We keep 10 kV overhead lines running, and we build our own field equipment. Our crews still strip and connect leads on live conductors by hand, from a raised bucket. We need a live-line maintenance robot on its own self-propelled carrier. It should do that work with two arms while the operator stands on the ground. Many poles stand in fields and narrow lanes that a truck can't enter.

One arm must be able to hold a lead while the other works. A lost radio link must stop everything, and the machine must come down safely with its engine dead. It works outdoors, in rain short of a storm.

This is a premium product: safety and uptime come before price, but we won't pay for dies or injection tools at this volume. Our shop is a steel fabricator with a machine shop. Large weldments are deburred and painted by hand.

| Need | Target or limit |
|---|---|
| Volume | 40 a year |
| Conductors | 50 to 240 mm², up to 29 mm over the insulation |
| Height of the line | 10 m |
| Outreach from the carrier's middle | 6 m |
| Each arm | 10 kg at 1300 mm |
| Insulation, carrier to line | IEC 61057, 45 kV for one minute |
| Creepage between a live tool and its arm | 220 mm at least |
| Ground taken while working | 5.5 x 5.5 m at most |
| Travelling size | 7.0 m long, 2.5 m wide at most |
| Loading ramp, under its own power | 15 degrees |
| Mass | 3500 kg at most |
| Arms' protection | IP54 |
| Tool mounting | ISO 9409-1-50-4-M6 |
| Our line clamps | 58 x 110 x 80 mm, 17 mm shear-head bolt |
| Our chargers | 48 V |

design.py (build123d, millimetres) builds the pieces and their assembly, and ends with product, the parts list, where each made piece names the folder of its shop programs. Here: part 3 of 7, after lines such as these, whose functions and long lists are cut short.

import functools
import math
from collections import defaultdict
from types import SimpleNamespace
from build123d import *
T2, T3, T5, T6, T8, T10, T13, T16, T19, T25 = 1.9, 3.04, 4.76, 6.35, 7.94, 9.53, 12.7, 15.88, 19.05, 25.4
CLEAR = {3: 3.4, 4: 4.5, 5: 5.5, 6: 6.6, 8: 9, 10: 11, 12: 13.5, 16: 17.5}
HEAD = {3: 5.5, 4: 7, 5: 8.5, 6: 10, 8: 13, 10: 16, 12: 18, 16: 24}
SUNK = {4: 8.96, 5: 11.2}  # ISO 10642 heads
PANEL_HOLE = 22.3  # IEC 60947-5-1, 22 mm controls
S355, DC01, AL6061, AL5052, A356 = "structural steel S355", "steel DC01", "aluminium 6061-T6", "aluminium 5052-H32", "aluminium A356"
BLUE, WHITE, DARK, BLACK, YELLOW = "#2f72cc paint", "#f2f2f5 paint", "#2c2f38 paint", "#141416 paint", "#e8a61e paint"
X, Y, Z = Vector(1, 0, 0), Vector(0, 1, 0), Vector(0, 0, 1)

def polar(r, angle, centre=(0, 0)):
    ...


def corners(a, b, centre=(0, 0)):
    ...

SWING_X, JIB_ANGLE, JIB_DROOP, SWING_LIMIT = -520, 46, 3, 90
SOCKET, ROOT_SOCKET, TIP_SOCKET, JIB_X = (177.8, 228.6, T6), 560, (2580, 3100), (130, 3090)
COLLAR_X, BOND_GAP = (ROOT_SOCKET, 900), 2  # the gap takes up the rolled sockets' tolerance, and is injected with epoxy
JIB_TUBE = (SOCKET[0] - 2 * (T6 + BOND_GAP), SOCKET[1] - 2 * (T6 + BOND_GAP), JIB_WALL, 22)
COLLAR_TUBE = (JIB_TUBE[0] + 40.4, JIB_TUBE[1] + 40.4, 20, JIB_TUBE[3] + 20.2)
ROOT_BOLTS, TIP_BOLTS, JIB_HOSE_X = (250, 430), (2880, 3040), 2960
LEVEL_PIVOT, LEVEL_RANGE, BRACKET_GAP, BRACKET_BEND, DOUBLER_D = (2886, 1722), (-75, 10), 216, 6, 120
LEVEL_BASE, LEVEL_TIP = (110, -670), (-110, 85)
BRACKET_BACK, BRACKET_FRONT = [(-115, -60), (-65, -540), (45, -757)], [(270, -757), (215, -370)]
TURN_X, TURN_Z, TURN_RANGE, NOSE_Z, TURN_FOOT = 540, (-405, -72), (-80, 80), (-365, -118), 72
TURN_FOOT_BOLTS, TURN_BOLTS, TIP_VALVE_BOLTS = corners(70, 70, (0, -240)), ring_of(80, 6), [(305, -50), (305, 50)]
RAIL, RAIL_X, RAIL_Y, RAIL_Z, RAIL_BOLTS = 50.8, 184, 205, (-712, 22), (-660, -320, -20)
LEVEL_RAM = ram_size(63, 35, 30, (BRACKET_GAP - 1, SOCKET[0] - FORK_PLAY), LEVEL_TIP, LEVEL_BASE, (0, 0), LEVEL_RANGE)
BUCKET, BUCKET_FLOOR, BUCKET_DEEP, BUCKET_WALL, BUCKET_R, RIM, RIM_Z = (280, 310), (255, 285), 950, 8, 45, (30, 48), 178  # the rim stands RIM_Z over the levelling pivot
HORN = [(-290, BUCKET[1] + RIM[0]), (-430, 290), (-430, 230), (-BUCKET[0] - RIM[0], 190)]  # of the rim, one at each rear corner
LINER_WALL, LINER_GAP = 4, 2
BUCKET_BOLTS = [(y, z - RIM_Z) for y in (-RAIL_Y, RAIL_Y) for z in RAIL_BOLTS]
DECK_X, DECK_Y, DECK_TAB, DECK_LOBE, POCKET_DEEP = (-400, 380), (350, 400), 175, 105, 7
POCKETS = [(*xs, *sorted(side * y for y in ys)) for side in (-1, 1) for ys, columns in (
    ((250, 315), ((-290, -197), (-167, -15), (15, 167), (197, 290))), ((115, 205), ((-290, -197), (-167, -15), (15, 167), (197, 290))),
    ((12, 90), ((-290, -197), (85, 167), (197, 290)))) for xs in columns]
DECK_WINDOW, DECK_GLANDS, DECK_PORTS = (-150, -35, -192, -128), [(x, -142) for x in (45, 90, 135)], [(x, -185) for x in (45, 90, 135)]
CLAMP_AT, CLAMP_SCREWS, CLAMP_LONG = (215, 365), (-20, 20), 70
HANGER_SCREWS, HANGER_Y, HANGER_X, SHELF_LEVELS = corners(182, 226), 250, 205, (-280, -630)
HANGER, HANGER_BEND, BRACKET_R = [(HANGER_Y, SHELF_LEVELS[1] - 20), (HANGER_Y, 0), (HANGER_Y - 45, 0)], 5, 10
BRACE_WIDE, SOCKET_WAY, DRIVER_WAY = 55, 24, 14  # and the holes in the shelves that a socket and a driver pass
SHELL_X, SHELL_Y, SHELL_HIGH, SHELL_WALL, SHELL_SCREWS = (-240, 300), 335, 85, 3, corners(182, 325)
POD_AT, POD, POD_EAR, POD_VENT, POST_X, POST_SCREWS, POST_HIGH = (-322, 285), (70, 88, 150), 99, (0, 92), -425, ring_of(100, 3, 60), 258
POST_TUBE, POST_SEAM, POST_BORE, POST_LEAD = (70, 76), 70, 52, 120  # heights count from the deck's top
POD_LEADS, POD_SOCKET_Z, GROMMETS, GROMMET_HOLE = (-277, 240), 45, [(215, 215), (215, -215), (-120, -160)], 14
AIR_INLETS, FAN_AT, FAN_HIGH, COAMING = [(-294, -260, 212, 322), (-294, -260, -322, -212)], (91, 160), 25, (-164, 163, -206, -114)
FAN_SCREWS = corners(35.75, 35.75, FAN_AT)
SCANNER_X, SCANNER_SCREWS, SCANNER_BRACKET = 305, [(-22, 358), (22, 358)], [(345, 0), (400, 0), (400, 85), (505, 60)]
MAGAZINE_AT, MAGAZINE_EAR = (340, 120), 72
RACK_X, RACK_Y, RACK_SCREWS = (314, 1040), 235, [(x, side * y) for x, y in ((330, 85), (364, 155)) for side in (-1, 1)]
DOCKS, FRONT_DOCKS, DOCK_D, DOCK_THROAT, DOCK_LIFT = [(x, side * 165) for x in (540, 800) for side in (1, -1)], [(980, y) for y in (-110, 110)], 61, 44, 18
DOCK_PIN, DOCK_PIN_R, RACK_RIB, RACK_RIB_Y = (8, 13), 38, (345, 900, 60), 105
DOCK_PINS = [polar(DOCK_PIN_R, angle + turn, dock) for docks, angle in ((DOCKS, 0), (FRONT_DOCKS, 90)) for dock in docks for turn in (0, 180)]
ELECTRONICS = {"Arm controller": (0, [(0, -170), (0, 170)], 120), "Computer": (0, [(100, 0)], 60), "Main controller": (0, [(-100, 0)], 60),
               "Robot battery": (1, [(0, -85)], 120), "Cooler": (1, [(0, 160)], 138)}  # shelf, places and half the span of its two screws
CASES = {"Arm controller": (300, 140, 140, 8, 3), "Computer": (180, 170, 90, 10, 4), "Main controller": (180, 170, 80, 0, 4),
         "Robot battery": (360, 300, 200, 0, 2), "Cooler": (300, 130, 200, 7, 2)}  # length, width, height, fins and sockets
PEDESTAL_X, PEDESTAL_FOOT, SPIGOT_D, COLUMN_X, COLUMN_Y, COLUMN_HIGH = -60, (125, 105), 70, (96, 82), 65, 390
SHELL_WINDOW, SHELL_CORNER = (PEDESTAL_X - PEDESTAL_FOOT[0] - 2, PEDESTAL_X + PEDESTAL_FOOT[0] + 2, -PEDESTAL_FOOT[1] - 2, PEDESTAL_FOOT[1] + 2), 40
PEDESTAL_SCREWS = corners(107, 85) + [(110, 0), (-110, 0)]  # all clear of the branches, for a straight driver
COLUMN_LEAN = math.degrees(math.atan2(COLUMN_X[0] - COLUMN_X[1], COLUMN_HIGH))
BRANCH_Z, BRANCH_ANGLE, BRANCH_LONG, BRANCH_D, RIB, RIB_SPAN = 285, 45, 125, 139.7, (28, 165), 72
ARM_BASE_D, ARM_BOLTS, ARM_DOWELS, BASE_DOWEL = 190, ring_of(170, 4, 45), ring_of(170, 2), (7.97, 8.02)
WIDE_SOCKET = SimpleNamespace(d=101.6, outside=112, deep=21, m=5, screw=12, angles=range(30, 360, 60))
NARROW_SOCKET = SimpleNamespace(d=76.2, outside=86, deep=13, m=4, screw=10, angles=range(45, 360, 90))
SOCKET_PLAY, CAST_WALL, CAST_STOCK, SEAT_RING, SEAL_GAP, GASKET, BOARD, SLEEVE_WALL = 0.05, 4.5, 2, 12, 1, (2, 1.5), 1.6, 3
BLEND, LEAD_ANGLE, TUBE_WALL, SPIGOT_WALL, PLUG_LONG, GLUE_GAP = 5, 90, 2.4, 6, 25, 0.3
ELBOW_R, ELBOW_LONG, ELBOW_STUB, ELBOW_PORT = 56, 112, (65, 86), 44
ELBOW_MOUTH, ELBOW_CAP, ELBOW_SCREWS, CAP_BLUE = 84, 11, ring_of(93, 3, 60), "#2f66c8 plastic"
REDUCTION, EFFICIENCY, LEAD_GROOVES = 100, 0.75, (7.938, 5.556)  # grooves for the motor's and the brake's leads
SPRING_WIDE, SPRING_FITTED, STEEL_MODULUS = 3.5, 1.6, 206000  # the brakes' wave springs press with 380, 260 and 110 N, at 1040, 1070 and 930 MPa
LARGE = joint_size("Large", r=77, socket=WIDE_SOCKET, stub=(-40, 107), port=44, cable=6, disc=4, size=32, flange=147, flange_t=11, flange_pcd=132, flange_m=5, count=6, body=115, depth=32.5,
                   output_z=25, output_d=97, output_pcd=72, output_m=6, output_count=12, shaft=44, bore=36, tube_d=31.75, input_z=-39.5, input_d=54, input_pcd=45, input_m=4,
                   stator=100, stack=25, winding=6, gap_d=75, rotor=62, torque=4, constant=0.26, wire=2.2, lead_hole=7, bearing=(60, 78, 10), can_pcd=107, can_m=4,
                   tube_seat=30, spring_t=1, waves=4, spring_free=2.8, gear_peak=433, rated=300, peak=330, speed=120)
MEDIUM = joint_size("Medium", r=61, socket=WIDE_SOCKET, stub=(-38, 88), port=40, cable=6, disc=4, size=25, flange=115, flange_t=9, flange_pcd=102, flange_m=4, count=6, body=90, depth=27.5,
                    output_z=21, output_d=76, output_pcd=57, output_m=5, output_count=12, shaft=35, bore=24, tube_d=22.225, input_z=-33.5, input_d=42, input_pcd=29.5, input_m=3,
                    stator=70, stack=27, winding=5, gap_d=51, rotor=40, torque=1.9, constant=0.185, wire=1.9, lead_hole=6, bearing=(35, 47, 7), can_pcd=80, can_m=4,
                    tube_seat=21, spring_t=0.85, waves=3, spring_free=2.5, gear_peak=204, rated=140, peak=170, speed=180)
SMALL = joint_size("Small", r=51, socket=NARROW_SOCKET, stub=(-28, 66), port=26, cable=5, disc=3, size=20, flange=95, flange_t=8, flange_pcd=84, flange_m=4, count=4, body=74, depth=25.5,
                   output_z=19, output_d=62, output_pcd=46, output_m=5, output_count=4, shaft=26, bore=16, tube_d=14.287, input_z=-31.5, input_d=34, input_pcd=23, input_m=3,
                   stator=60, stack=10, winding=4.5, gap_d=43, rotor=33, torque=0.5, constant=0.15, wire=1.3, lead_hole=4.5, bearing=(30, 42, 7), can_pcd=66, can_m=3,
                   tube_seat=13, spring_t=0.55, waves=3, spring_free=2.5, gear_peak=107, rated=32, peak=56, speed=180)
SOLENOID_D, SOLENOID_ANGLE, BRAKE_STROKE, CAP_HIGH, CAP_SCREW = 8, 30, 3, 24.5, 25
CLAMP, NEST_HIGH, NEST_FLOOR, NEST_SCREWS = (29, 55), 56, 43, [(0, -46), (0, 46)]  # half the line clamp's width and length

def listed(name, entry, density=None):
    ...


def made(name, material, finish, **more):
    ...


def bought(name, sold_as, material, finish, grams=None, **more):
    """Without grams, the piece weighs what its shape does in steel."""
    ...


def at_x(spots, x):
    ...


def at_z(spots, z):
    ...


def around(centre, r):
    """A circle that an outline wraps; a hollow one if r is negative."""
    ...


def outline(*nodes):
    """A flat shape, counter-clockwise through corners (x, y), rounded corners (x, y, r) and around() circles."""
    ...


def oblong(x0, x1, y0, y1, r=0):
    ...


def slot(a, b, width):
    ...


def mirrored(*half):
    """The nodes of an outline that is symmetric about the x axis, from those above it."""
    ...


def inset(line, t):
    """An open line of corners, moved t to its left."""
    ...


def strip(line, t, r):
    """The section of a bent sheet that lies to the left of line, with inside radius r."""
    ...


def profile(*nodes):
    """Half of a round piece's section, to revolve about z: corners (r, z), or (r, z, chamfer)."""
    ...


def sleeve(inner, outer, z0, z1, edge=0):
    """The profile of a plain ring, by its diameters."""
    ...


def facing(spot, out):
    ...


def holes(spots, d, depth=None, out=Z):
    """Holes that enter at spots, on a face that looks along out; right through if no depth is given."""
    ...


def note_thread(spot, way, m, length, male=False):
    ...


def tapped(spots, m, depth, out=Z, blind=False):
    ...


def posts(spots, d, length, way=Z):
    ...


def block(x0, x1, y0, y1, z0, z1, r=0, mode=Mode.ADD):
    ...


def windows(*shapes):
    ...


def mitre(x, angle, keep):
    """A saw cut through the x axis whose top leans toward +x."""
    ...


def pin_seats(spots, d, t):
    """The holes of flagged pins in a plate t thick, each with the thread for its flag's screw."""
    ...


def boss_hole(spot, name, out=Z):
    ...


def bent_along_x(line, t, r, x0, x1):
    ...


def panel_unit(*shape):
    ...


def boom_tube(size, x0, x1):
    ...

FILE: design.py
@made("Root socket", S355, WHITE)
def make_root_socket():
    with BuildPart() as tube:
        boom_tube(SOCKET, -20, ROOT_SOCKET)
        mitre(0, -JIB_DROOP, Keep.TOP)
        holes([(x, 0, 0) for x in ROOT_BOLTS], CLEAR[12], out=Y)
    return tube.part


@made("Tip socket", S355, WHITE)
def make_tip_socket():
    with BuildPart() as tube:
        boom_tube(SOCKET, *TIP_SOCKET)
        holes([(x, 0, 0) for x in TIP_BOLTS], CLEAR[12], out=Y)
        holes([(JIB_HOSE_X, 0, -SOCKET[1] / 2)], 50, T6, -Z)
    return tube.part


@made("Insulating jib", "filament-wound GRP", "white plastic")  # epoxy glass, wound to order on a mandrel and gelcoated; each is proof-tested for 10 kV lines to IEC 61057
def make_insulating_jib():
    with BuildPart() as tube:
        boom_tube(JIB_TUBE, *JIB_X)
        holes([(x, 0, 0) for x in ROOT_BOLTS + TIP_BOLTS], CLEAR[12], out=Y)
        holes([(JIB_HOSE_X, 0, -JIB_TUBE[1] / 2)], 50, JIB_TUBE[2], -Z)
    return tube.part


@made("Jib collar", "PVC", "white plastic")
def make_jib_collar():
    with BuildPart() as tube:  # bonded all round to the jib, it covers the socket's mouth and leads the rain over it
        boom_tube(COLLAR_TUBE, *COLLAR_X)
    return tube.part


def jib_bond(x0, x1, bolts):
    with BuildPart() as resin:
        for grow, r, mode in ((BOND_GAP, T6, Mode.ADD), (0, JIB_TUBE[3], Mode.SUBTRACT)):
            wide, high = JIB_TUBE[0] / 2 + grow, JIB_TUBE[1] / 2 + grow
            extrude(Plane.YZ.offset(x0) * oblong(-wide, wide, -high, high, r), x1 - x0, dir=X, mode=mode)
        holes([(x, 0, 0) for x in bolts], CLEAR[12], out=Y)
        holes([(JIB_HOSE_X, 0, -SOCKET[1] / 2)], 50, T6 + BOND_GAP, -Z)
    return resin.part


@bought("Root bond", "structural epoxy resin adhesive, injected, 0.8 l", "epoxy resin", "grey plastic", 950)
def make_root_bond():
    return jib_bond(JIB_X[0], ROOT_SOCKET, ROOT_BOLTS)


@bought("Tip bond", "structural epoxy resin adhesive, injected, 0.95 l", "epoxy resin", "grey plastic", 1120)
def make_tip_bond():
    return jib_bond(TIP_SOCKET[0], JIB_X[1], TIP_BOLTS)


@made("Jib end", S355, "#6e1420 paint")
def make_jib_end():
    with BuildPart() as plate:
        extrude(oblong(3 - SOCKET[0] / 2, SOCKET[0] / 2 - 3, 3 - SOCKET[1] / 2, SOCKET[1] / 2 - 3, 12), T3)
    return plate.part


@made("Jib cheek", S355, WHITE)
def make_jib_cheek():
    with BuildPart() as plate:
        extrude(outline(around((0, 0), 62), (115, 145, 15), (115, 290, 15), (-115, 302, 15), around(LEVEL_TIP, 45)), T10)
        boss_hole((0, 0), "Level boss")
        pin_seats([LEVEL_TIP], LEVEL_RAM.pin, T10)
    return plate.part

# ---------------------------------------------------------------- Levelling bracket and bucket cradle

@made("Bracket side", S355, WHITE)
def make_bracket_side():
    low, high = NOSE_Z
    with BuildPart() as plate:
        extrude(outline(around((0, 0), 105), *((*p, 40) for p in BRACKET_BACK), (*BRACKET_FRONT[0], 30), (BRACKET_FRONT[1][0], low, 25),
                        (TURN_X + 65, low, 20), (TURN_X + 65, high, 20), (130, high, 40)), T6)
        holes([(0, 0)], 35)
        pin_seats([LEVEL_BASE], LEVEL_RAM.pin, T6)
    return plate.part


@made("Pivot doubler", S355, WHITE)
def make_pivot_doubler():
    with BuildPart() as plate:
        posts([(0, 0)], DOUBLER_D, T13)
        pin_seats([(0, 0)], 35, T13)
    return plate.part


def bracket_back_line():
    (x0, z0), (x1, z1), _ = BRACKET_BACK
    return inset([((x0 + x1) / 2, (z0 + z1) / 2), (x1, z1), (30, -727)], 7)


@made("Bracket back", S355, WHITE)
def make_bracket_back():
    with BuildPart() as plate:
        extrude(strip(bracket_back_line(), T3, BRACKET_BEND), BRACKET_GAP / 2, dir=Z, both=True)
    return plate.part


@made("Bracket front", S355, WHITE)
def make_bracket_front():
    with BuildPart() as plate:
        extrude(oblong(25, 370, -BRACKET_GAP / 2, BRACKET_GAP / 2), T3)
    return plate.part


@made("Bracket top", S355, WHITE)
def make_bracket_top():
    with BuildPart() as plate:
        extrude(oblong(170, TURN_X - TURN_FOOT - T13, -BRACKET_GAP / 2, BRACKET_GAP / 2), T5)
        holes(TIP_VALVE_BOLTS, CLEAR[8])
        holes([(390, 0)], 60)
    return plate.part


@made("Bracket seat", S355, WHITE)
def make_bracket_seat():
    with BuildPart() as plate:
        extrude(oblong(-BRACKET_GAP / 2, BRACKET_GAP / 2, NOSE_Z[0] + 8, NOSE_Z[1] - 8), T13)
        holes(TURN_FOOT_BOLTS, CLEAR[12])
    return plate.part


@bought("Tip valve block", "counterbalance valve block with inclinometer, encoder input, radio link and its own cell, in a plastic case", "aluminium and plastic", "black plastic", 4000)
def make_tip_valve_block():
    with BuildPart() as case:
        extrude(Plane.XZ * outline((190, 0), (340, 0), (340, 160, 60), (190, 160, 60)), 80, dir=Y, both=True)
        tapped(at_z(TIP_VALVE_BOLTS, 0), 8, 16, -Z)
    return case.part


TURN_UNIT = "helical hydraulic rotary actuator 180 degrees, 1700 N m, foot mounted, with two flanges and absolute encoder"


@bought("Turn actuator", TURN_UNIT, "steel", BLACK, 17000)
def make_turn_actuator():
    with BuildPart() as case:
        posts([(0, 0, TURN_Z[0] + 20.3)], 126, TURN_Z[1] - TURN_Z[0] - 40.6)
        block(-TURN_FOOT, -40, -90, 90, -335, -145, 3)
        holes([(0, 0)], 70.2)
        tapped(at_x(TURN_FOOT_BOLTS, -TURN_FOOT), 12, 24, -X)
    return case.part


@bought("Turn shaft", TURN_UNIT, "steel", "steel", 9000)
def make_turn_shaft():
    low, high = TURN_Z
    with BuildPart() as shaft:
        revolve(profile((0, low), (55, low, 1), (55, low + 20), (35, low + 20), (35, high - 20), (55, high - 20), (55, high, 1), (0, high)))
        tapped(at_z(TURN_BOLTS, low), 10, 18, -Z)
        tapped(at_z(TURN_BOLTS, high), 10, 18)
    return shaft.part


@made("Cradle plate", S355, BLACK)
def make_cradle_plate():
    with BuildPart() as plate:
        extrude(outline((RAIL_X, RAIL_Y + 16), (RAIL_X - 25, RAIL_Y + 16, 10), around((0, 0), 80), (RAIL_X - 25, -RAIL_Y - 16, 10), (RAIL_X, -RAIL_Y - 16)), T10)
        holes(TURN_BOLTS, CLEAR[10])
    return plate.part


@made("Cradle rail", S355, BLACK)
def make_cradle_rail():
    with BuildPart() as tube:
        boom_tube((RAIL, RAIL, T5), *RAIL_Z)
        holes([(x, 0, -RAIL / 2) for x in RAIL_BOLTS], CLEAR[10], T5, -Z)
        holes([(x, 0, RAIL / 2) for x in RAIL_BOLTS], 20, T5)  # the screws' heads pass this wall, and bear on the other
    return tube.part


# ---------------------------------------------------------------- Bucket and deck

def rim_block(back, z0, z1, mode=Mode.ADD):
    long, wide = (half + RIM[0] - back for half in BUCKET)
    block(-long, long, -wide, wide, z0, z1, BUCKET_R + RIM[0] - back, mode)


def horned_rim(wall):
    (long, wide), r = (half + RIM[0] for half in BUCKET), BUCKET_R + RIM[0] - wall
    half = inset([(long, 0), (long, wide), *HORN, (-long, 0)], wall)[1:-1]
    return outline(*mirrored(*((*spot, radius) for spot, radius in zip(half, (r, r, 20 - wall, 20 - wall, 20 + wall)))))


def bucket_body(wall, top, liner=False):
    """The bucket's outside, or with a wall its inside, up to top. Its back is upright, for the rails. The liner stands clear of its sides and of the backing strips."""
    gap = LINER_GAP * liner
    (long, wide), r, step, floor = BUCKET, BUCKET_R - wall, wall + 2 * gap - RIM[1], wall - BUCKET_DEEP
    (x0, y0), (x1, y1) = ([a + (b - a) * (z + BUCKET_DEEP) / (BUCKET_DEEP - RIM[1]) - wall - gap for a, b in zip(BUCKET_FLOOR, BUCKET)] for z in (floor, step))
    back = wall + gap + T13 * liner - long
    with BuildPart() as body:
        extrude(Plane.XZ * outline((back, floor), (x0, floor), (x1, step), (back, step)), wide, dir=Y, both=True)
        extrude(Plane.YZ * outline((-y0, floor), (y0, floor), (y1, step), (-y1, step)), long, dir=X, both=True, mode=Mode.INTERSECT)
        fillet(body.edges().sort_by(Axis.Z)[:8], r)
        if liner:
            rim_block(wall + gap, step, top)
        else:
            extrude(horned_rim(wall).moved(Pos(0, 0, step)), top - step, dir=Z)
        ledge = body.faces().filter_by(Plane.XY).sort_by(Axis.Z)[1]
        fillet(ledge.outer_wire().edges(), 15 - wall)
        ledge = body.faces().filter_by(Plane.XY).sort_by(Axis.Z)[1]
        fillet(ledge.inner_wires()[0].edges(), 6 + wall)
    return body.part


@made("Bucket", "PA6", "#eceff0 plastic")
def make_bucket():
    with BuildPart() as bucket:
        add(bucket_body(0, 0))
        with BuildPart(mode=Mode.SUBTRACT) as inside:
            add(bucket_body(BUCKET_WALL, -BUCKET_WALL))
            fillet(inside.edges().group_by(Axis.Z)[-1], 3)
        rim_block(BUCKET_WALL, -BUCKET_WALL - 5, 0, Mode.SUBTRACT)
        holes(at_x(BUCKET_BOLTS, -BUCKET[0]), CLEAR[10], BUCKET_WALL + 1, -X)
    return bucket.part


@made("Bucket liner", "HDPE", "white plastic")
def make_bucket_liner():
    with BuildPart() as liner:  # it has no hole, and shuts the cradle's screws and strips out of the bay: 155 of creepage lie between them and the deck
        add(bucket_body(BUCKET_WALL, -LINER_GAP, liner=True))
        add(bucket_body(BUCKET_WALL + LINER_WALL, 10, liner=True), mode=Mode.SUBTRACT)
    return liner.part


@made("Backing strip", AL6061, "aluminium")
def make_backing_strip():
    with BuildPart() as plate:
        extrude(oblong(-32, 32, RAIL_BOLTS[0] - RIM_Z - 35, RAIL_Z[1] - RIM_Z, 10), T13)
        tapped([(0, z - RIM_Z, T13) for z in RAIL_BOLTS], 10, T13)
    return plate.part


def deck_screws():
    """The deck's threads, by size."""
    both = lambda spots: [(x, side * y) for x, y in spots for side in (-1, 1)]
    return {5: SHELL_SCREWS + both([(POD_AT[0], POD_AT[1] + end * POD_EAR) for end in (-1, 1)]) + both([(MAGAZINE_AT[0], MAGAZINE_AT[1] + end * MAGAZINE_EAR) for end in (-1, 1)]),
            6: both([(SCANNER_X + x, y) for x, y in SCANNER_SCREWS]) + [(POST_X + x, y) for x, y in POST_SCREWS],
            8: HANGER_SCREWS + RACK_SCREWS, 10: [(PEDESTAL_X + x, y) for x, y in PEDESTAL_SCREWS]}


@made("Deck", AL6061, WHITE)
def make_deck():
    (back, front), (waist, tab) = DECK_X, DECK_Y
    half = [(front, tab - 30, 8), (front - 30, tab, 8), (DECK_TAB, tab, 8), (DECK_TAB - 25, waist, 12), (-DECK_TAB, waist, 12), (-DECK_TAB, tab, 8), (back, tab, 8),
            (back, DECK_LOBE, 20), (back - DECK_LOBE, DECK_LOBE - 20, 80)]
    with BuildPart() as deck:
        extrude(outline(*mirrored(*half)), T13)
        extrude([oblong(*pocket, 10) for pocket in POCKETS], POCKET_DEEP, dir=Z, mode=Mode.SUBTRACT)
        windows(*(oblong(*opening, 10) for opening in (DECK_WINDOW, *AIR_INLETS)))
        holes([(PEDESTAL_X, 0)], SPIGOT_D + 0.1)
        holes(DECK_GLANDS, 28)
        holes(DECK_PORTS, 12)
        holes([FAN_AT], 76)
        holes([(POST_X, 0)], POST_BORE)
        tapped(at_z(FAN_SCREWS, T13), 4, T13 - POCKET_DEEP)
        holes([(x + dx, y) for x, y in corners(*CLAMP_AT) for dx in CLAMP_SCREWS], CLEAR[8])
        for m, spots in deck_screws().items():
            tapped(at_z(spots, T13), m, T13)
    return deck.part


@bought("Fan", "axial fan 80 x 80 x 25, 24 V 3 W, 70 m3/h, IP55", "pa6", "black plastic", 90)
def make_fan():
    x, y = FAN_AT
    with BuildPart() as fan:  # air comes in by the pods' vents, and leaves round the pedestal
        block(x - 40, x + 40, y - 40, y + 40, 0, FAN_HIGH, 4)
        holes([FAN_AT], 76)
        holes(FAN_SCREWS, CLEAR[4])
        posts([FAN_AT], 34, FAN_HIGH - 2)
        block(x - 39, x + 39, y - 2, y + 2, 0, 3)
    return fan.part


@made("Coaming", "rubber EPDM", "black rubber")
def make_coaming():
    with BuildPart() as ring:  # keeps rain on the deck out of its openings
        extrude(oblong(*COAMING, 16), T10)
        windows(oblong(*(edge + step for edge, step in zip(COAMING, (8, -8, 8, -8))), 8))
    return ring.part


@made("Rim clamp", AL6061, WHITE)
def make_rim_clamp():
    inner, lip = BUCKET[1] + RIM[0] + 1 - CLAMP_AT[1], BUCKET[1] + 6 - CLAMP_AT[1]
    with BuildPart() as clamp:  # its lip meets the rim before its top meets the deck
        section = outline((22, -0.5), (inner, -0.5), (inner, -RIM[1], 10), (lip, -RIM[1]), (lip, -RIM[1] - 16), (22, -RIM[1] - 16, 10))
        extrude(Plane.YZ * section, CLAMP_LONG / 2, dir=X, both=True)
        tapped([(x, 0, -0.5) for x in CLAMP_SCREWS], 8, 20, blind=True)
    return clamp.part


@made("Frame side", AL5052, "aluminium")
def make_frame_side():
    with BuildPart() as side:
        bent_along_x(HANGER, T3, HANGER_BEND, -HANGER_X, HANGER_X)
        holes(HANGER_SCREWS[:2], CLEAR[8])
        extrude([Plane.XZ * oblong(-150, 150, z + 50, z + 220, 25) for z in SHELF_LEVELS], 300, dir=Y, mode=Mode.SUBTRACT)
    return side.part


def shelf_screws(level):
    return [(x + end * half, y) for shelf, places, half in ELECTRONICS.values() if shelf == level for x, y in places for end in (-1, 1)]


def frame_shelf(level, *openings):
    with BuildPart() as plate:
        extrude(oblong(-HANGER_X, HANGER_X, T3 - HANGER_Y, HANGER_Y - T3), T5)
        holes(shelf_screws(level), CLEAR[6])
        holes(HANGER_SCREWS, SOCKET_WAY)
        if level:
            holes(shelf_screws(0), DRIVER_WAY)
        windows(*(oblong(*opening, 15) for opening in openings))
    return plate.part


@made("Upper frame shelf", AL5052, "aluminium")
def make_upper_frame_shelf():
    return frame_shelf(0, (-95, 95, 125, 215), (-95, 95, -215, -125), (160, 195, -200, -110))


@made("Lower frame shelf", AL5052, "aluminium")
def make_lower_frame_shelf():
    return frame_shelf(1, (-95, 95, 110, 210), (-95, 95, -190, -20))


@made("Frame brace", AL5052, "aluminium")
def make_frame_brace():
    top, middle, low = -15, SHELF_LEVELS[0] - T5 / 2, HANGER[0][1]
    with BuildPart() as brace:  # a diagonal across each storey stops the frame swaying
        extrude(outline((HANGER_Y, low, 3), (HANGER_Y, low + BRACE_WIDE, 3), (BRACE_WIDE - HANGER_Y - 15, middle, 10), (HANGER_Y, top - BRACE_WIDE, 3), (HANGER_Y, top, 3),
                        (-HANGER_Y, middle + BRACE_WIDE / 2, 3), (-HANGER_Y, middle - BRACE_WIDE / 2, 3)), T5, dir=Z)
    return brace.part


def cased_unit(name):
    long, wide, high, fins, sockets = CASES[name]
    with BuildPart() as case:
        block(-long / 2, long / 2, -wide / 2, wide / 2, 0, high, 8)
        for k in range(fins):
            y = (k - (fins - 1) / 2) * 14
            block(-long / 2 + 60, long / 2 - 15, y - 2, y + 2, high, high + 12)
        posts([(25 - long / 2, (k - (sockets - 1) / 2) * 35, high) for k in range(sockets)], 24, 14)
        tapped([(end * ELECTRONICS[name][2], 0, 0) for end in (-1, 1)], 6, 12, -Z)
    return case.part


@bought("Arm controller", "DC controller for a six-axis arm, 48 V 16 A, with electronic breaker, two-channel stop input and power contactors", "aluminium", "light grey paint", 5500)
def make_arm_controller():
    return cased_unit("Arm controller")


@bought("Computer", "fanless industrial computer with vision and positioning module, 24 V 90 W", "aluminium", "black anodised aluminium", 3800)
def make_computer():
    return cased_unit("Computer")


@bought("Main controller", "robot main controller with two-way safety radio, PL d, video link, safety relay and 48 to 24 V converter", "aluminium", "aluminium", 2800)
def make_main_controller():
    return cased_unit("Main controller")


@bought("Robot battery", "lithium iron phosphate pack 48 V 50 Ah with protection, thermistor, contactor, 80 A fuse and a fuse for each outlet: 20, 20, 16 and 10 A", "steel case", "blue paint", 24000)
def make_robot_battery():
    return cased_unit("Robot battery")


@bought("Cooler", "liquid cooling unit with pump, radiator and fans, 24 V 40 W", "aluminium", "black paint", 4200)
def make_cooler():
    return cased_unit("Cooler")


def shell_body(wall):
    """The shell's outside, or with a wall the tool that it is formed over."""
    lean, brim = 14, 22 + wall
    level = lambda z, back: oblong(SHELL_X[0] + back, SHELL_X[1] - back, back - SHELL_Y, SHELL_Y - back, 95 - back).moved(Pos(0, 0, z))
    with BuildPart() as body:
        loft([level(z, brim + lean * z / SHELL_HIGH) for z in (0, SHELL_HIGH - wall)], ruled=True)
        fillet(body.edges().group_by(Axis.Z)[-1], 28 - wall)
    return body.part


@made("Shell", "ASA", "white plastic")
def make_shell():
    with BuildPart() as shell:
        block(*SHELL_X, -SHELL_Y, SHELL_Y, 0, SHELL_WALL, SHELL_CORNER)
        add(shell_body(0))
        add(shell_body(SHELL_WALL), mode=Mode.SUBTRACT)
        windows(oblong(*SHELL_WINDOW, 15))
        holes(SHELL_SCREWS, CLEAR[5])
        holes(GROMMETS, GROMMET_HOLE)
    return shell.part


@bought("Grommet", "cable grommet for a 14 mm hole in a 3 mm panel, bore 7", "rubber EPDM", "black rubber", 2)
def make_grommet():
    r = GROMMET_HOLE / 2
    with BuildPart() as grommet:
        revolve(profile((3.5, -SHELL_WALL - 2), (r + 1, -SHELL_WALL - 2, 0.8), (r + 1, -SHELL_WALL - 0.3), (r, -SHELL_WALL - 0.3), (r, 0), (r + 3, 0), (r + 3, 2.5, 1), (3.5, 2.5)))
    return grommet.part


@made("Pod", "PA12", "white plastic")
def make_pod():
    long, wide, high = POD
    with BuildPart() as room:
        block(3 - long, long - 3, 3 - wide, wide - 3, 0, high - 3, 13)
        fillet(room.edges().group_by(Axis.Z)[-1], 9)
    with BuildPart() as pod:
        block(-long, long, -wide, wide, 0, high, 16)
        fillet(pod.edges().group_by(Axis.Z)[-1], 12)
        block(-14, 14, -POD_EAR - 10, POD_EAR + 10, 0, 6, 9)
        add(room.part, mode=Mode.SUBTRACT)
        holes([(0, end * POD_EAR) for end in (-1, 1)], CLEAR[5])
        holes([(0, end * 42, high) for end in (-1, 1)], PANEL_HOLE + 0.3, 3)
        holes([(-long, 0, POD_SOCKET_Z)], PANEL_HOLE + 0.3, 3, -X)
        extrude([Plane.XZ * slot(polar(11, angle, POD_VENT), polar(33, angle, POD_VENT), 6) for angle in range(0, 360, 45)], wide, dir=Y, both=True, mode=Mode.SUBTRACT)  # a star of vents
    return pod.part


@bought("Aerial", "dual band stub aerial, 22 mm mount", "rubber", "white plastic", 60)
def make_aerial():
    return panel_unit((15, 0), (15, 16, 2), (8, 22), (6, 120, 3), (0, 120))


@bought("Key switch", "sealed key switch, 22 mm mount, 60 V 5 A", "zinc", "chrome", 70)
def make_key_switch():
    return panel_unit((15, 0), (15, 10, 1), (10, 10), (10, 20, 1), (0, 20))


@bought("Panel socket", "keyed round socket with cap, 22 mm mount, 60 V 16 A, IP67", "pa6", "black plastic", 30)
def make_panel_socket():
    return panel_unit((15, 0), (15, 4), (12, 4), (12, 16, 1.5), (0, 16))


@made("Post foot", AL6061, WHITE)
def make_post_foot():
    bore, spigot, neck = POST_BORE / 2, POST_TUBE[0] / 2 - 0.1, POST_TUBE[1] / 2
    with BuildPart() as foot:
        revolve(profile((bore, 0), (60, 0), (60, 8, 1), (neck, 8), (neck, POST_SEAM, 1), (spigot, POST_SEAM), (spigot, POST_SEAM + 30, 1), (bore, POST_SEAM + 30)))
        holes(POST_SCREWS, CLEAR[6])
    return foot.part


@made("Camera post", "PVC", "white plastic")
def make_camera_post():
    with BuildPart() as tube:
        revolve(sleeve(*POST_TUBE, POST_SEAM, POST_HIGH))
        holes([(POST_TUBE[1] / 2, 0, POST_LEAD)], 12, 5, X)  # lead
    return tube.part


@bought("Camera", "pan and tilt dome camera with 76 mm post mount, 24 V 15 W", "aluminium and polycarbonate", "white plastic", 1400)
def make_camera():
    with BuildPart() as camera:
        revolve(Plane.XZ * outline((0, 0), (38.1, 0), (38.1, -20), (50, -20), (50, -4), (62, 5, 5), (62, 30, 4), (46, 40, 4), (46, 130, 44), (0, 130)))
        posts([(0, 0, 88)], 40, 50, X)
        holes([(50, 0, 88)], 32, 2, X)  # the lens's hood
        for d, z in ((124, 16), (92, 48)):  # seams of its base and of its turning head
            revolve(sleeve(d - 3, d + 1, z, z + 1.5), mode=Mode.SUBTRACT)
        for out in (Y, -Y):
            tapped([out * 50 - Z * 12], 5, 12, out)
    return camera.part


def scanner_seat():
    """The middle of the bracket's sloping leg, with z out of its top."""
    a, b = SCANNER_BRACKET[2:]
    return Pos(0, (a[0] + b[0]) / 2 + 4, (a[1] + b[1]) / 2 - 4 * (a[1] - b[1]) / (b[0] - a[0])) * Rot(math.degrees(math.atan2(b[1] - a[1], b[0] - a[0])), 0, 0) * Pos(0, 0, T6)


@made("Scanner bracket", AL5052, WHITE)
def make_scanner_bracket():
    seat = scanner_seat()
    with BuildPart() as bracket:
        bent_along_x(SCANNER_BRACKET, T6, BRACKET_R, -42, 42)
        holes(at_z(SCANNER_SCREWS, T6), CLEAR[6], T6)
        holes([(seat * Pos(x, 0, 0)).position for x, _ in SCANNER_SCREWS], CLEAR[6], T6, Plane(seat).z_dir)
    return bracket.part


@bought("Laser scanner", "16 line laser scanner, 24 V 8 W", "aluminium and glass", "#2450c0 plastic", 830)
def make_laser_scanner():
    with BuildPart() as scanner:
        revolve(profile((0, 0), (51.5, 0, 1), (51.5, 18), (50, 18), (50, 56), (51.5, 56), (51.5, 72, 3), (0, 72)))
        tapped([(x, 0, 0) for x, _ in SCANNER_SCREWS], 6, 10, -Z)
    return scanner.part


@made("Clamp holder", "PA12", "white plastic")
def make_clamp_holder():
    with BuildPart() as holder:
        block(-34, 34, -60, 60, 0, 60, 6)
        block(-12, 12, -MAGAZINE_EAR - 9, MAGAZINE_EAR + 9, 0, 6, 8)
        block(-CLAMP[0] - 0.4, CLAMP[0] + 0.4, -CLAMP[1] - 0.4, CLAMP[1] + 0.4, 4, 60, 3, Mode.SUBTRACT)
        chamfer(holder.faces().sort_by(Axis.Z)[-1].inner_wires()[0].edges(), 2)
        holes([(0, end * MAGAZINE_EAR) for end in (-1, 1)], CLEAR[5])
    return holder.part


@bought("Line clamp", "parallel groove line clamp for 50 to 240 mm2, with a zinc-plated steel shear head bolt", "aluminium and steel", "aluminium", 750, prop=True)
def make_line_clamp():
    with BuildPart() as clamp:
        block(-CLAMP[0], CLAMP[0], -CLAMP[1], CLAMP[1], 0, 80, 6)
        extrude([Plane.YZ * slot((side * 34, 52), (side * 70, 52), 24) for side in (-1, 1)], 30, dir=X, both=True, mode=Mode.SUBTRACT)
        with BuildSketch(Plane.XY.offset(80)):
            RegularPolygon(8.5, 6, major_radius=False)
        extrude(amount=22)
    return clamp.part


@made("Tool rack", AL5052, BLACK)
def make_tool_rack():
    with BuildPart() as rack:
        extrude(oblong(*RACK_X, -RACK_Y, RACK_Y, 20), T10)
        holes(DOCKS + FRONT_DOCKS, DOCK_D)  # a tool's neck sits in the hole; lifted, its insulator passes the throat
        windows(*(slot((x, y), (x, 2 * y), DOCK_THROAT) for x, y in DOCKS), *(slot((x, y), (x + 100, y), DOCK_THROAT) for x, y in FRONT_DOCKS))
        windows(oblong(420, 650, -85, 85, 30), oblong(690, 900, -85, 85, 30))
        holes(RACK_SCREWS, CLEAR[8])
        tapped(at_z(DOCK_PINS, T10), 6, T10)
    return rack.part


@made("Rack rib", AL5052, BLACK)
def make_rack_rib():
    x0, x1, deep = RACK_RIB
    with BuildPart() as rib:
        extrude(outline((x0, 0), (x0, -deep, 10), (x0 + 100, -deep, 50), (x1, -20, 10), (x1, 0)), T6)
    return rib.part


@bought("Dock pin", "tapered locating pin 8 x 13, M6 stud", "stainless steel", "stainless steel")
def make_dock_pin():
    d, high = DOCK_PIN
    with BuildPart() as part:  # a pair guides a tool home from 3 mm aside, and keeps its attitude
        revolve(profile((0, -9), (3, -9, 0.5), (3, 0), (d / 2, 0), (d / 2, high - 6), (1, high), (0, high)))
        note_thread((0, 0, -9), Z, 6, 9, male=True)
    return part.part


# ---------------------------------------------------------------- Pedestal

@made("Pedestal foot", AL6061, WHITE)
def make_pedestal_foot():
    with BuildPart() as foot:
        block(-PEDESTAL_FOOT[0], PEDESTAL_FOOT[0], -PEDESTAL_FOOT[1], PEDESTAL_FOOT[1], 0, T16, 15)
        posts([(0, 0)], SPIGOT_D, T6, -Z)
        holes([(0, 0)], 50)
        holes(PEDESTAL_SCREWS, CLEAR[10])
    return foot.part


@made("Column side", AL6061, WHITE)
def make_column_side():
    low, high = COLUMN_X
    with BuildPart() as plate:
        extrude(outline((-low, 0), (low, 0), (high, COLUMN_HIGH), (-high, COLUMN_HIGH)), T6)
        windows(slot((0, BRANCH_Z - 30), (0, BRANCH_Z + 10), 70))
    return plate.part


@made("Column face", AL6061, WHITE)
def make_column_face():
    with BuildPart() as plate:
        extrude(oblong(T6 - COLUMN_Y, COLUMN_Y - T6, 0.2, COLUMN_HIGH), T6)
    return plate.part


@made("Column top", AL6061, WHITE)
def make_column_top():
    with BuildPart() as plate:
        extrude(oblong(-COLUMN_X[1], COLUMN_X[1], -COLUMN_Y, COLUMN_Y, 3), T6)
    return plate.part


def rib(lean):
    wide, high = RIB
    back = -high * math.tan(math.radians(lean))
    with BuildPart() as plate:
        extrude(outline((0, 0), (wide, 0), (back + 7, high), (back, high)), T6)
    return plate.part


@made("Side rib", AL6061, WHITE)
def make_side_rib():
    return rib(0)


@made("Face rib", AL6061, WHITE)
def make_face_rib():
    return rib(COLUMN_LEAN)


@made("Branch", AL6061, WHITE)
def make_branch():
    with BuildPart() as tube:
        posts([(-BRANCH_D, 0, 0)], BRANCH_D, BRANCH_D + BRANCH_LONG, X)
        holes([(0, 0, 0)], BRANCH_D - 2 * T6, out=X)
        mitre(0, BRANCH_ANGLE, Keep.TOP)
    return tube.part


@made("Arm flange", AL6061, WHITE)
def make_arm_flange():
    half = ARM_BASE_D / 2 + 2
    with BuildPart() as plate:
        extrude(oblong(-half, half, -half, half, 30), T19)
        holes([(0, 0)], 100)
        tapped(at_z(ARM_BOLTS, T19), 8, T19)
        holes(ARM_DOWELS, BASE_DOWEL[0])
    return plate.part


def dowel(d, length):
    with BuildPart() as part:
        revolve(profile((0, 0), (d / 2, 0, 0.8), (d / 2, length, 0.8), (0, length)))
    return part.part


@listed("Base dowel", {"bought": "ISO2338 8x28"})
def make_base_dowel():
    return dowel(8, 28)


@bought("Base diamond pin", "diamond locating pin 8 m6 x 28", "hardened steel", "ground steel")
def make_base_diamond_pin():
    with BuildPart() as part:  # relieved toward the round dowel, so that their spacing may be a little out
        add(dowel(8, 28))
        for side in (-1, 1):
            extrude(outline(*[(0.5 * side, 4.2), (3 * side, 0), (0.5 * side, -4.2), (6 * side, -4.2), (6 * side, 4.2)][::side]).moved(Pos(0, 0, 18)), 10, dir=Z, mode=Mode.SUBTRACT)
    return part.part


@listed("Idler pin", {"bought": "ISO2338 8x32"})
def make_idler_pin():
    return dowel(8, 32)


# ---------------------------------------------------------------- Arm joints

def socket_screws(socket, mouth, deep=None, d=None):
    """The radial screws of a socket whose mouth has z out of it: where each meets the diameter d, and the way out."""
    ways = [Vector(*polar(1, angle)) for angle in socket.angles]
    middle = Vector(0, 0, -(deep or socket.deep) / 2)
    return [((mouth * Pos(middle + way * ((d or socket.outside) / 2))).position, (mouth * Pos(way)).position - mouth.position) for way in ways]


def stub_mouth(z, length):
    return Pos(length, 0, z) * Rot(0, 90, 0)


def cut_socket(socket, mouth, deep=None):
    bore, deep = socket.d + SOCKET_PLAY, deep or socket.deep
    revolve(profile((0, -deep), (bore / 2, -deep), (bore / 2, -0.6), (bore / 2 + 0.6, 0), (0, 0)).moved(mouth), Axis(mouth.position, Plane(mouth).z_dir), mode=Mode.SUBTRACT)
    for spot, out in socket_screws(socket, mouth, deep):
        sunk, clear = SUNK[socket.m] / 2, CLEAR[socket.m] / 2
        revolve(profile((0, -6.5), (clear, -6.5), (clear, clear - sunk), (sunk, 0), (0, 0)).moved(facing(spot, out)), Axis(spot, out), mode=Mode.SUBTRACT)


def tap_spigot(socket, mouth, wall, deep=None):
    for spot, out in socket_screws(socket, mouth, deep, socket.d):
        tapped([spot], socket.m, wall + 0.3, out)


def tee(r, z0, z1, socket, stub):
    """The outside of a barrel with a stub along x."""
    with BuildPart() as body:
        posts([(0, 0, z0 - 20)], 2 * r, z1 - z0 + 40)
        posts([(0, 0, stub[0])], socket.outside, stub[1], X)
        fillet([edge for edge in body.edges() if edge.geom_type == GeomType.BSPLINE], BLEND)
        block(-r - 1, stub[1] + 1, -r - 1, r + 1, z0, z1, mode=Mode.INTERSECT)
    return body.part


def stub_room(r, socket, stub, port):
    """The cored room in a stub, and the port through the barrel's wall."""
    with BuildPart() as room:
        posts([(0, 0, stub[0])], socket.d - 2 * CAST_STOCK, stub[1], X)
        holes([(0, 0)], 2 * r)
        posts([(0, 0, stub[0])], port, stub[1], X)
    return room.part


def housing(j):
    top, inner = j.output_z - SEAL_GAP, j.r - CAST_WALL
    with BuildPart() as case:
        add(tee(j.r, j.tail, top, j.socket, j.stub))
        revolve(profile((0, j.tail), (j.r - 3, j.tail), (j.r - 3, j.tail + 5), (inner, j.tail + 5), (inner, -SEAT_RING), (j.body / 2 + 0.02, -SEAT_RING), (j.body / 2 + 0.02, -0.6),
                        (j.body / 2 + 0.62, 0), (j.r - 3, 0), (j.r - 3, top), (0, top)), mode=Mode.SUBTRACT)
        add(stub_room(j.r, j.socket, j.stub, j.port), mode=Mode.SUBTRACT)
        cut_socket(j.socket, stub_mouth(*j.stub))
        tapped(at_z(j.flange_screws, 0), j.flange_m, SEAT_RING)
    return case.part


@made("Large housing", A356, WHITE)
def make_large_housing():
    return housing(LARGE)


@made("Medium housing", A356, WHITE)
def make_medium_housing():
    return housing(MEDIUM)


@made("Small housing", A356, WHITE)
def make_small_housing():
    return housing(SMALL)


def elbow_room():
    """The cored room in the elbow's barrel; it is narrower at the socket, which is bored, and under the cap."""
    socket, wall, mouth = WIDE_SOCKET.d / 2 - CAST_STOCK, ELBOW_R - CAST_WALL, ELBOW_MOUTH / 2
    with BuildPart() as room:
        revolve(Plane.XZ * outline((0, 0), (socket, 0), (socket, WIDE_SOCKET.deep + 4), (wall, WIDE_SOCKET.deep + 10), (wall, ELBOW_LONG - 12, 3), (mouth, ELBOW_LONG - 7), (mouth, ELBOW_LONG), (0, ELBOW_LONG)))
    return room.part


@made("Elbow", A356, WHITE)
def make_elbow():
    with BuildPart() as elbow:
        add(tee(ELBOW_R, 0, ELBOW_LONG, NARROW_SOCKET, ELBOW_STUB))
        add(elbow_room(), mode=Mode.SUBTRACT)
        add(stub_room(ELBOW_R, NARROW_SOCKET, ELBOW_STUB, ELBOW_PORT), mode=Mode.SUBTRACT)
        cut_socket(WIDE_SOCKET, Rot(180, 0, 0))
        cut_socket(NARROW_SOCKET, stub_mouth(*ELBOW_STUB), WIDE_SOCKET.deep)
        tapped(at_z(ELBOW_SCREWS, ELBOW_LONG), 3, 11)
    return elbow.part


@made("Elbow cap", "PA12", CAP_BLUE)
def make_elbow_cap():
    r, top = ELBOW_R, ELBOW_CAP
    with BuildPart() as part:
        revolve(Plane.XZ * outline((0, top - 3), (r - 5, top - 3, 4), (r - 5, 0), (r, 0), (r, top, 6), (r - 26, top), (r - 27, top - 0.8), (0, top - 0.8)))
        posts(ELBOW_SCREWS, 9, top - 2)
        holes(ELBOW_SCREWS, CLEAR[3] + 0.2)
        holes(at_z(ELBOW_SCREWS, top), 6.2, top - 4)
    return part.part


@made("Elbow gasket", "rubber EPDM", "black rubber")
def make_elbow_gasket():
    with BuildPart() as ring:
        revolve(sleeve(ELBOW_MOUTH - 4, 2 * ELBOW_R, 0, GASKET[0]))
        holes(ELBOW_SCREWS, CLEAR[3])
    return ring.part


def reducer_case(j):
    body, back, collar = j.body / 2, -j.depth, j.input_d / 2 + 0.45
    with BuildPart() as case:
        revolve(profile((collar, back - 2), (j.stator / 2, back - 2, 0.4), (j.stator / 2, back), (body, back, 0.6), (body, 0), (j.flange / 2, 0), (j.flange / 2, j.flange_t), (body, j.flange_t),
                        (body, j.output_z - 1, 0.8), (j.output_d / 2 + 0.45, j.output_z - 1), (j.output_d / 2 + 0.45, 2), (j.shaft / 2 + 0.45, 2), (j.shaft / 2 + 0.45, j.input_z + 16.4), (collar, j.input_z + 16.4)))
        holes(j.flange_screws, CLEAR[j.flange_m])
        tapped(at_z(j.can_screws, back), j.can_m, 14, -Z)
    return case.part


def reducer_output(j):
    bore, top = j.shaft / 2 + 0.45, j.output_z
    with BuildPart() as disc:
        revolve(profile((bore, 2.3), (j.output_d / 2, 2.3), (j.output_d / 2, top, 0.5), (j.shaft / 2 + 2, top, 0.4), (j.shaft / 2 + 2, top - 3), (bore, top - 3)))
        tapped(at_z(j.output_screws, top), j.output_m, 13)
    return disc.part


def reducer_input(j):
    with BuildPart() as shaft:
        revolve(profile((j.bore / 2, j.input_z), (j.input_d / 2, j.input_z, 0.4), (j.input_d / 2, j.input_z + 16), (j.shaft / 2, j.input_z + 16), (j.shaft / 2, j.output_z - 4), (j.bore / 2, j.output_z - 4)))
        tapped(at_z(j.input_screws, j.input_z), j.input_m, 13, -Z)
    return shaft.part


@bought("Large reducer", LARGE.reducer, "alloy steel", "grey steel", 3060)
def make_large_reducer():
    return reducer_case(LARGE)


@bought("Medium reducer", MEDIUM.reducer, "alloy steel", "grey steel", 1428)
def make_medium_reducer():
    return reducer_case(MEDIUM)


@bought("Small reducer", SMALL.reducer, "alloy steel", "grey steel", 938)
def make_small_reducer():
    return reducer_case(SMALL)


@bought("Large reducer output", LARGE.reducer, "bearing steel", "bright steel", 900)
def make_large_reducer_output():
    return reducer_output(LARGE)


@bought("Medium reducer output", MEDIUM.reducer, "bearing steel", "bright steel", 420)
def make_medium_reducer_output():
    return reducer_output(MEDIUM)


@bought("Small reducer output", SMALL.reducer, "bearing steel", "bright steel", 276)
def make_small_reducer_output():
    return reducer_output(SMALL)

@bought("Large wave generator", LARGE.reducer, "alloy steel", "bright steel", 400)
def make_large_wave_generator():
    return reducer_input(LARGE)


@bought("Medium wave generator", MEDIUM.reducer, "alloy steel", "bright steel", 200)
def make_medium_wave_generator():
    return reducer_input(MEDIUM)


@bought("Small wave generator", SMALL.reducer, "alloy steel", "bright steel", 120)
def make_small_wave_generator():
    return reducer_input(SMALL)


def stator(j):
    low, inner, outer = j.stack_top - j.stack, j.gap_d / 2 + 1.3, j.stator / 2 - 3
    with BuildPart() as part:
        revolve(sleeve(j.gap_d, j.stator, low, j.stack_top))
        revolve(sleeve(2 * inner, 2 * outer, low - j.winding, j.stack_top + j.winding, 1.2))  # end windings
    return part.part


def rotor(j):
    with BuildPart() as part:
        revolve(sleeve(j.rotor, j.gap_d - 1.2, j.stack_top - j.stack - 2, j.stack_top + 2))
    return part.part


@bought("Large stator", LARGE.motor, "silicon steel and copper", "copper", 760)
def make_large_stator():
    return stator(LARGE)


@bought("Medium stator", MEDIUM.motor, "silicon steel and copper", "copper", 380)
def make_medium_stator():
    return stator(MEDIUM)


@bought("Small stator", SMALL.motor, "silicon steel and copper", "copper", 140)
def make_small_stator():
    return stator(SMALL)


@bought("Large rotor", LARGE.motor, "steel ring with neodymium magnets", "nickel", 270)
def make_large_rotor():
    return rotor(LARGE)


@bought("Medium rotor", MEDIUM.motor, "steel ring with neodymium magnets", "nickel", 158)
def make_medium_rotor():
    return rotor(MEDIUM)


@bought("Small rotor", SMALL.motor, "steel ring with neodymium magnets", "nickel", 54)
def make_small_rotor():
    return rotor(SMALL)


def lead_grooves(j):
    """The leads lie in these, under the can's surface, while the housing's seat passes over it: angle, width and end."""
    return zip((LEAD_ANGLE, SOLENOID_ANGLE), LEAD_GROOVES, (j.lead_z, j.star_top - T2 / 2))


def motor_can(j):
    seat, step, race = j.stator / 2 + 0.025, j.stack_top - j.stack, j.bearing[1] / 2 + 0.01
    with BuildPart() as can:
        revolve(profile((seat, -j.depth, 0.5), (seat, step), (seat - 2, step), (seat - 2, j.web), (race - 2, j.web), (race - 2, j.bearing_top + 0.3), (race, j.bearing_top + 0.3), (race, j.recess, 0.5),
                        (j.star_r + 4.5, j.recess), (j.star_r + 4.5, j.rim), (j.can_d / 2, j.rim, 0.5), (j.can_d / 2, -j.depth, 0.5)))
        holes(j.can_screws, CLEAR[j.can_m])
        tapped(at_z(j.cap_screws, j.rim), 3, 8, -Z, blind=True)
        holes([(*polar(j.can_d / 2, SOLENOID_ANGLE), j.star_top - T2 / 2)], SOLENOID_D, j.can_d / 2 - j.star_r, Vector(*polar(1, SOLENOID_ANGLE)))
        holes([(*polar(j.can_d / 2, LEAD_ANGLE), j.lead_z)], j.lead_hole, j.can_d / 2 - seat + 3, Vector(*polar(1, LEAD_ANGLE)))
        for angle, d, top in lead_grooves(j):
            holes([(*polar(j.can_d / 2, angle), top)], d, top - j.rim)
    return can.part


@made("Large motor can", AL6061, "aluminium")
def make_large_motor_can():
    return motor_can(LARGE)


@made("Medium motor can", AL6061, "aluminium")
def make_medium_motor_can():
    return motor_can(MEDIUM)


@made("Small motor can", AL6061, "aluminium")
def make_small_motor_can():
    return motor_can(SMALL)


def rotor_shaft(j):
    hub, seat, race, socket = max(j.input_d + 6, j.rotor + 4) / 2, j.rotor / 2 - 0.015, j.bearing[0] / 2 - 0.012, j.input_d / 2 + 0.02
    with BuildPart() as shaft:
        revolve(profile((j.bore / 2, j.shaft_end), (race, j.shaft_end, 0.4), (race, j.bearing_top), (seat, j.bearing_top, 0.3), (seat, j.stack_top + 2), (hub, j.stack_top + 2), (hub, j.input_z + 3, 0.4),
                        (socket, j.input_z + 3, 0.4), (socket, j.input_z), (j.bore / 2, j.input_z)))
        holes(j.input_screws, j.input_m + 0.2)
    return shaft.part


@made("Large rotor shaft", "aluminium 7075-T6", "aluminium")
def make_large_rotor_shaft():
    return rotor_shaft(LARGE)


@made("Medium rotor shaft", "aluminium 7075-T6", "aluminium")
def make_medium_rotor_shaft():
    return rotor_shaft(MEDIUM)


@made("Small rotor shaft", "aluminium 7075-T6", "aluminium")
def make_small_rotor_shaft():
    return rotor_shaft(SMALL)


def bearing_ring(j, outer):
    bore, outside, _ = j.bearing
    with BuildPart() as ring:
        middle = (bore + outside) / 2
        revolve(sleeve(*((middle + 0.1, outside) if outer else (bore, middle - 0.1)), j.recess, j.bearing_top, 0.3))
    return ring.part


@bought("Large bearing outer", LARGE.bearing_name, "bearing steel", "ground steel")
def make_large_bearing_outer():
    return bearing_ring(LARGE, True)


@bought("Medium bearing outer", MEDIUM.bearing_name, "bearing steel", "ground steel")
def make_medium_bearing_outer():
    return bearing_ring(MEDIUM, True)


@bought("Small bearing outer", SMALL.bearing_name, "bearing steel", "ground steel")
def make_small_bearing_outer():
    return bearing_ring(SMALL, True)


@bought("Large bearing inner", LARGE.bearing_name, "bearing steel", "ground steel")
def make_large_bearing_inner():
    return bearing_ring(LARGE, False)


@bought("Medium bearing inner", MEDIUM.bearing_name, "bearing steel", "ground steel")
def make_medium_bearing_inner():
    return bearing_ring(MEDIUM, False)


@bought("Small bearing inner", SMALL.bearing_name, "bearing steel", "ground steel")
def make_small_bearing_inner():
    return bearing_ring(SMALL, False)


def star_wheel(j):
    root = j.star_r - 3
    with BuildPart() as star:  # the brake's pin falls between its six teeth; it is not fast to the shaft, but squeezed between friction ring and wave spring
        posts([(0, 0)], 2 * root, T2)
        extrude([oblong(root - 2, j.star_r, -3, 3, 0.8).moved(Rot(0, 0, angle)) for angle in range(0, 360, 60)], T2, dir=Z)
        holes([(0, 0)], j.bearing[0] + 0.2)
    return star.part


@made("Large star wheel", "stainless steel 304", "stainless steel")
def make_large_star_wheel():
    return star_wheel(LARGE)


@made("Medium star wheel", "stainless steel 304", "stainless steel")
def make_medium_star_wheel():
    return star_wheel(MEDIUM)


@made("Small star wheel", "stainless steel 304", "stainless steel")
def make_small_star_wheel():
    return star_wheel(SMALL)


def friction_ring(j):
    with BuildPart() as ring:  # with 0.2 of friction on both faces the star wheel slips at 4.9, 2 or 0.7 N m: 1.5 times the rated load or more, and under what the pin and the reducer bear
        revolve(sleeve(j.bearing[0] + 0.06, j.bearing[0] + 5.4, j.star_top, j.recess))
    return ring.part


@made("Large friction ring", "phosphor bronze", "bronze")
def make_large_friction_ring():
    return friction_ring(LARGE)


@made("Medium friction ring", "phosphor bronze", "bronze")
def make_medium_friction_ring():
    return friction_ring(MEDIUM)


@made("Small friction ring", "phosphor bronze", "bronze")
def make_small_friction_ring():
    return friction_ring(SMALL)


def slip_spring(j):
    level = lambda angle: j.spring_z + (SPRING_FITTED + 0.2 - j.spring_t) * (1 + math.cos(math.radians(j.waves * angle))) / 2
    section = lambda angle: sleeve(*j.spring_d, level(angle), level(angle) + j.spring_t).moved(Rot(0, 0, angle))
    with BuildPart() as spring:
        for start in (0, 180):
            loft([section(start + angle) for angle in range(0, 181, 60 // j.waves)], ruled=True)
    return spring.part


@bought("Large wave spring", LARGE.spring, "spring steel", "blackened spring steel", flexible=True)
def make_large_wave_spring():
    return slip_spring(LARGE)


@bought("Medium wave spring", MEDIUM.spring, "spring steel", "blackened spring steel", flexible=True)
def make_medium_wave_spring():
    return slip_spring(MEDIUM)


@bought("Small wave spring", SMALL.spring, "spring steel", "blackened spring steel", flexible=True)
def make_small_wave_spring():
    return slip_spring(SMALL)


def brake_hub(j):
    race, rim, pilot = j.bearing[0] / 2 + 0.01, j.spring_d[1] / 2, j.ring_seat - 0.02
    with BuildPart() as hub:  # centred on the shaft's end, it sets the wave spring's height and centres the motor's encoder ring
        revolve(profile((j.bore / 2, j.hub_z), (j.ring_r, j.hub_z), (j.ring_r, j.hub_z - 1.5), (pilot, j.hub_z - 1.5, 0.3), (pilot, j.hub_z), (rim, j.hub_z), (rim, j.spring_z),
                        (race, j.spring_z, 0.3), (race, j.shaft_end), (j.bore / 2, j.shaft_end)))
        holes(j.input_screws, j.input_m + 0.2)
    return hub.part


@made("Large brake hub", "aluminium 7075-T6", "aluminium")
def make_large_brake_hub():
    return brake_hub(LARGE)


@made("Medium brake hub", "aluminium 7075-T6", "aluminium")
def make_medium_brake_hub():
    return brake_hub(MEDIUM)


@made("Small brake hub", "aluminium 7075-T6", "aluminium")
def make_small_brake_hub():
    return brake_hub(SMALL)


BRAKE_UNIT = "pin solenoid 8 x 11 with its own return spring, 48 V 0.08 A"


@bought("Brake solenoid", BRAKE_UNIT, "steel and copper", "nickel", 5)
def make_brake_solenoid():
    with BuildPart() as solenoid:
        revolve(profile((1.53, 2.5), (SOLENOID_D / 2 - 0.02, 2.5), (SOLENOID_D / 2 - 0.02, 13.5, 0.4), (0, 13.5), (0, 11.05), (1.53, 11.05)))
    return solenoid.part


@bought("Brake pin", BRAKE_UNIT, "hardened steel", "bright steel")
def make_brake_pin():
    with BuildPart() as pin:  # drawn pulled back; without current it falls between the star wheel's teeth
        revolve(profile((0, 0), (1.5, 0, 0.3), (1.5, 11), (0, 11)))
    return pin.part


def encoder_ring(inner, low, high):
    with BuildPart() as ring:
        revolve(sleeve(inner, inner + 6, low, high))
    return ring.part


def encoder_reader(j):
    with BuildPart() as reader:
        block(-j.ring_r - 4, -j.tube_d / 2, -6, 6, j.rim, j.rim + 3.5, 1)
    return reader.part


@bought("Large motor ring", LARGE.encoder, "bonded ferrite", "black plastic", 14)
def make_large_motor_ring():
    return encoder_ring(2 * LARGE.ring_seat, LARGE.rim + 4, LARGE.hub_z)


@bought("Medium motor ring", MEDIUM.encoder, "bonded ferrite", "black plastic", 10)
def make_medium_motor_ring():
    return encoder_ring(2 * MEDIUM.ring_seat, MEDIUM.rim + 4, MEDIUM.hub_z)


@bought("Small motor ring", SMALL.encoder, "bonded ferrite", "black plastic", 8)
def make_small_motor_ring():
    return encoder_ring(2 * SMALL.ring_seat, SMALL.rim + 4, SMALL.hub_z)


@bought("Large output ring", LARGE.encoder, "bonded ferrite", "black plastic", 4)
def make_large_output_ring():
    return encoder_ring(LARGE.tube_seat + 0.03, LARGE.rim + 4, LARGE.rim + 7)


@bought("Medium output ring", MEDIUM.encoder, "bonded ferrite", "black plastic", 3)
def make_medium_output_ring():
    return encoder_ring(MEDIUM.tube_seat + 0.03, MEDIUM.rim + 4, MEDIUM.rim + 7)


@bought("Small output ring", SMALL.encoder, "bonded ferrite", "black plastic", 2)
def make_small_output_ring():
    return encoder_ring(SMALL.tube_seat + 0.03, SMALL.rim + 4, SMALL.rim + 7)


@bought("Large encoder reader", LARGE.encoder, "FR4", "green", 3)
def make_large_encoder_reader():
    return encoder_reader(LARGE)


@bought("Medium encoder reader", MEDIUM.encoder, "FR4", "green", 3)
def make_medium_encoder_reader():
    return encoder_reader(MEDIUM)


@bought("Small encoder reader", SMALL.encoder, "FR4", "green", 3)
def make_small_encoder_reader():
    return encoder_reader(SMALL)


def driver_board(j):
    with BuildPart() as board:
        posts([(0, 0)], j.can_d + 7, BOARD)
        holes([(0, 0)], j.board_hole)
        holes(j.cap_screws, 3.2)
        windows(*(slot(spot, (2 * spot[0], 2 * spot[1]), HEAD[j.can_m] + 1.5) for spot in j.can_screws))
    return board.part


@made("Large driver board", "FR4", "green")
def make_large_driver_board():
    return driver_board(LARGE)


@made("Medium driver board", "FR4", "green")
def make_medium_driver_board():
    return driver_board(MEDIUM)


@made("Small driver board", "FR4", "green")
def make_small_driver_board():
    return driver_board(SMALL)


def cap(j):
    rim, top = j.tail - GASKET[1], j.rim - CAP_HIGH
    with BuildPart() as part:
        revolve(Plane.XZ * outline((0, top + 0.8), (j.r - 27, top + 0.8), (j.r - 26, top), (j.r, top, 9), (j.r, rim), (j.r - 3.3, rim), (j.r - 3.3, j.tail + 3), (j.r - 5.3, j.tail + 3),
                                   (j.r - 5.3, rim - 2), (j.r - 2.5, rim - 5), (j.r - 2.5, top + 3, 6), (0, top + 3)))
        posts(at_z(j.cap_screws, top + 2), 9, CAP_HIGH - BOARD - 2)  # pillars that hold the board down
        holes(j.cap_screws, CLEAR[3] + 0.2)
        holes(at_z(j.cap_screws, top), 6.2, 4.5, -Z)
    return part.part


@made("Large cap", "PA12", CAP_BLUE)
def make_large_cap():
    return cap(LARGE)


@made("Medium cap", "PA12", CAP_BLUE)
def make_medium_cap():
    return cap(MEDIUM)


@made("Small cap", "PA12", CAP_BLUE)
def make_small_cap():
    return cap(SMALL)


def face_ring(j, z, thick):
    with BuildPart() as ring:
        revolve(sleeve(2 * j.r - 6.2, 2 * j.r, z, z + thick))
    return ring.part


@made("Large gasket", "rubber EPDM", "black rubber")
def make_large_gasket():
    return face_ring(LARGE, 0, GASKET[0])


@made("Medium gasket", "rubber EPDM", "black rubber")
def make_medium_gasket():
    return face_ring(MEDIUM, 0, GASKET[0])


@made("Small gasket", "rubber EPDM", "black rubber")
def make_small_gasket():
    return face_ring(SMALL, 0, GASKET[0])


@bought("Large seal", f"axial lip seal {2 * LARGE.r}", "rubber NBR", "black rubber", 2)
def make_large_seal():
    return face_ring(LARGE, LARGE.output_z - SEAL_GAP, SEAL_GAP + 0.15)


@bought("Medium seal", f"axial lip seal {2 * MEDIUM.r}", "rubber NBR", "black rubber", 2)
def make_medium_seal():
    return face_ring(MEDIUM, MEDIUM.output_z - SEAL_GAP, SEAL_GAP + 0.15)


@bought("Small seal", f"axial lip seal {2 * SMALL.r}", "rubber NBR", "black rubber", 2)
def make_small_seal():
    return face_ring(SMALL, SMALL.output_z - SEAL_GAP, SEAL_GAP + 0.15)


def cable_tube(j):
    """Lines the spinning bore, and brings the output's angle back to the encoder. One turned end is pressed into the flange, the other carries the ring; each has a shoulder."""
    bore, outside, seat, pressed, shoulder = j.tube[0] / 2, j.tube_d / 2, j.tube_seat / 2, j.tube_seat / 2 + 0.02, j.output_z - 2.5
    with BuildPart() as tube:
        revolve(profile((bore, j.rim + 4), (seat, j.rim + 4, 0.3), (seat, j.rim + 7), (outside, j.rim + 7), (outside, shoulder), (pressed, shoulder), (pressed, j.floor, 0.4), (bore, j.floor)))
    return tube.part


@made("Large cable tube", AL6061, "aluminium")
def make_large_cable_tube():
    return cable_tube(LARGE)


@made("Medium cable tube", AL6061, "aluminium")
def make_medium_cable_tube():
    return cable_tube(MEDIUM)


@made("Small cable tube", AL6061, "aluminium")
def make_small_cable_tube():
    return cable_tube(SMALL)


def output_side(j):
    """The start of the profile of whatever is screwed to a reducer's output: its bore and its pilot."""
    bore, pilot = j.tube_seat / 2, j.shaft / 2 + 1.98
    return (bore, j.output_z - 2.5, 0.3), (pilot, j.output_z - 2.5, 0.4), (pilot, j.output_z)


def spigot_mouth(j):
    return Pos(0, 0, j.output_z + j.disc) * Rot(180, 0, 0)
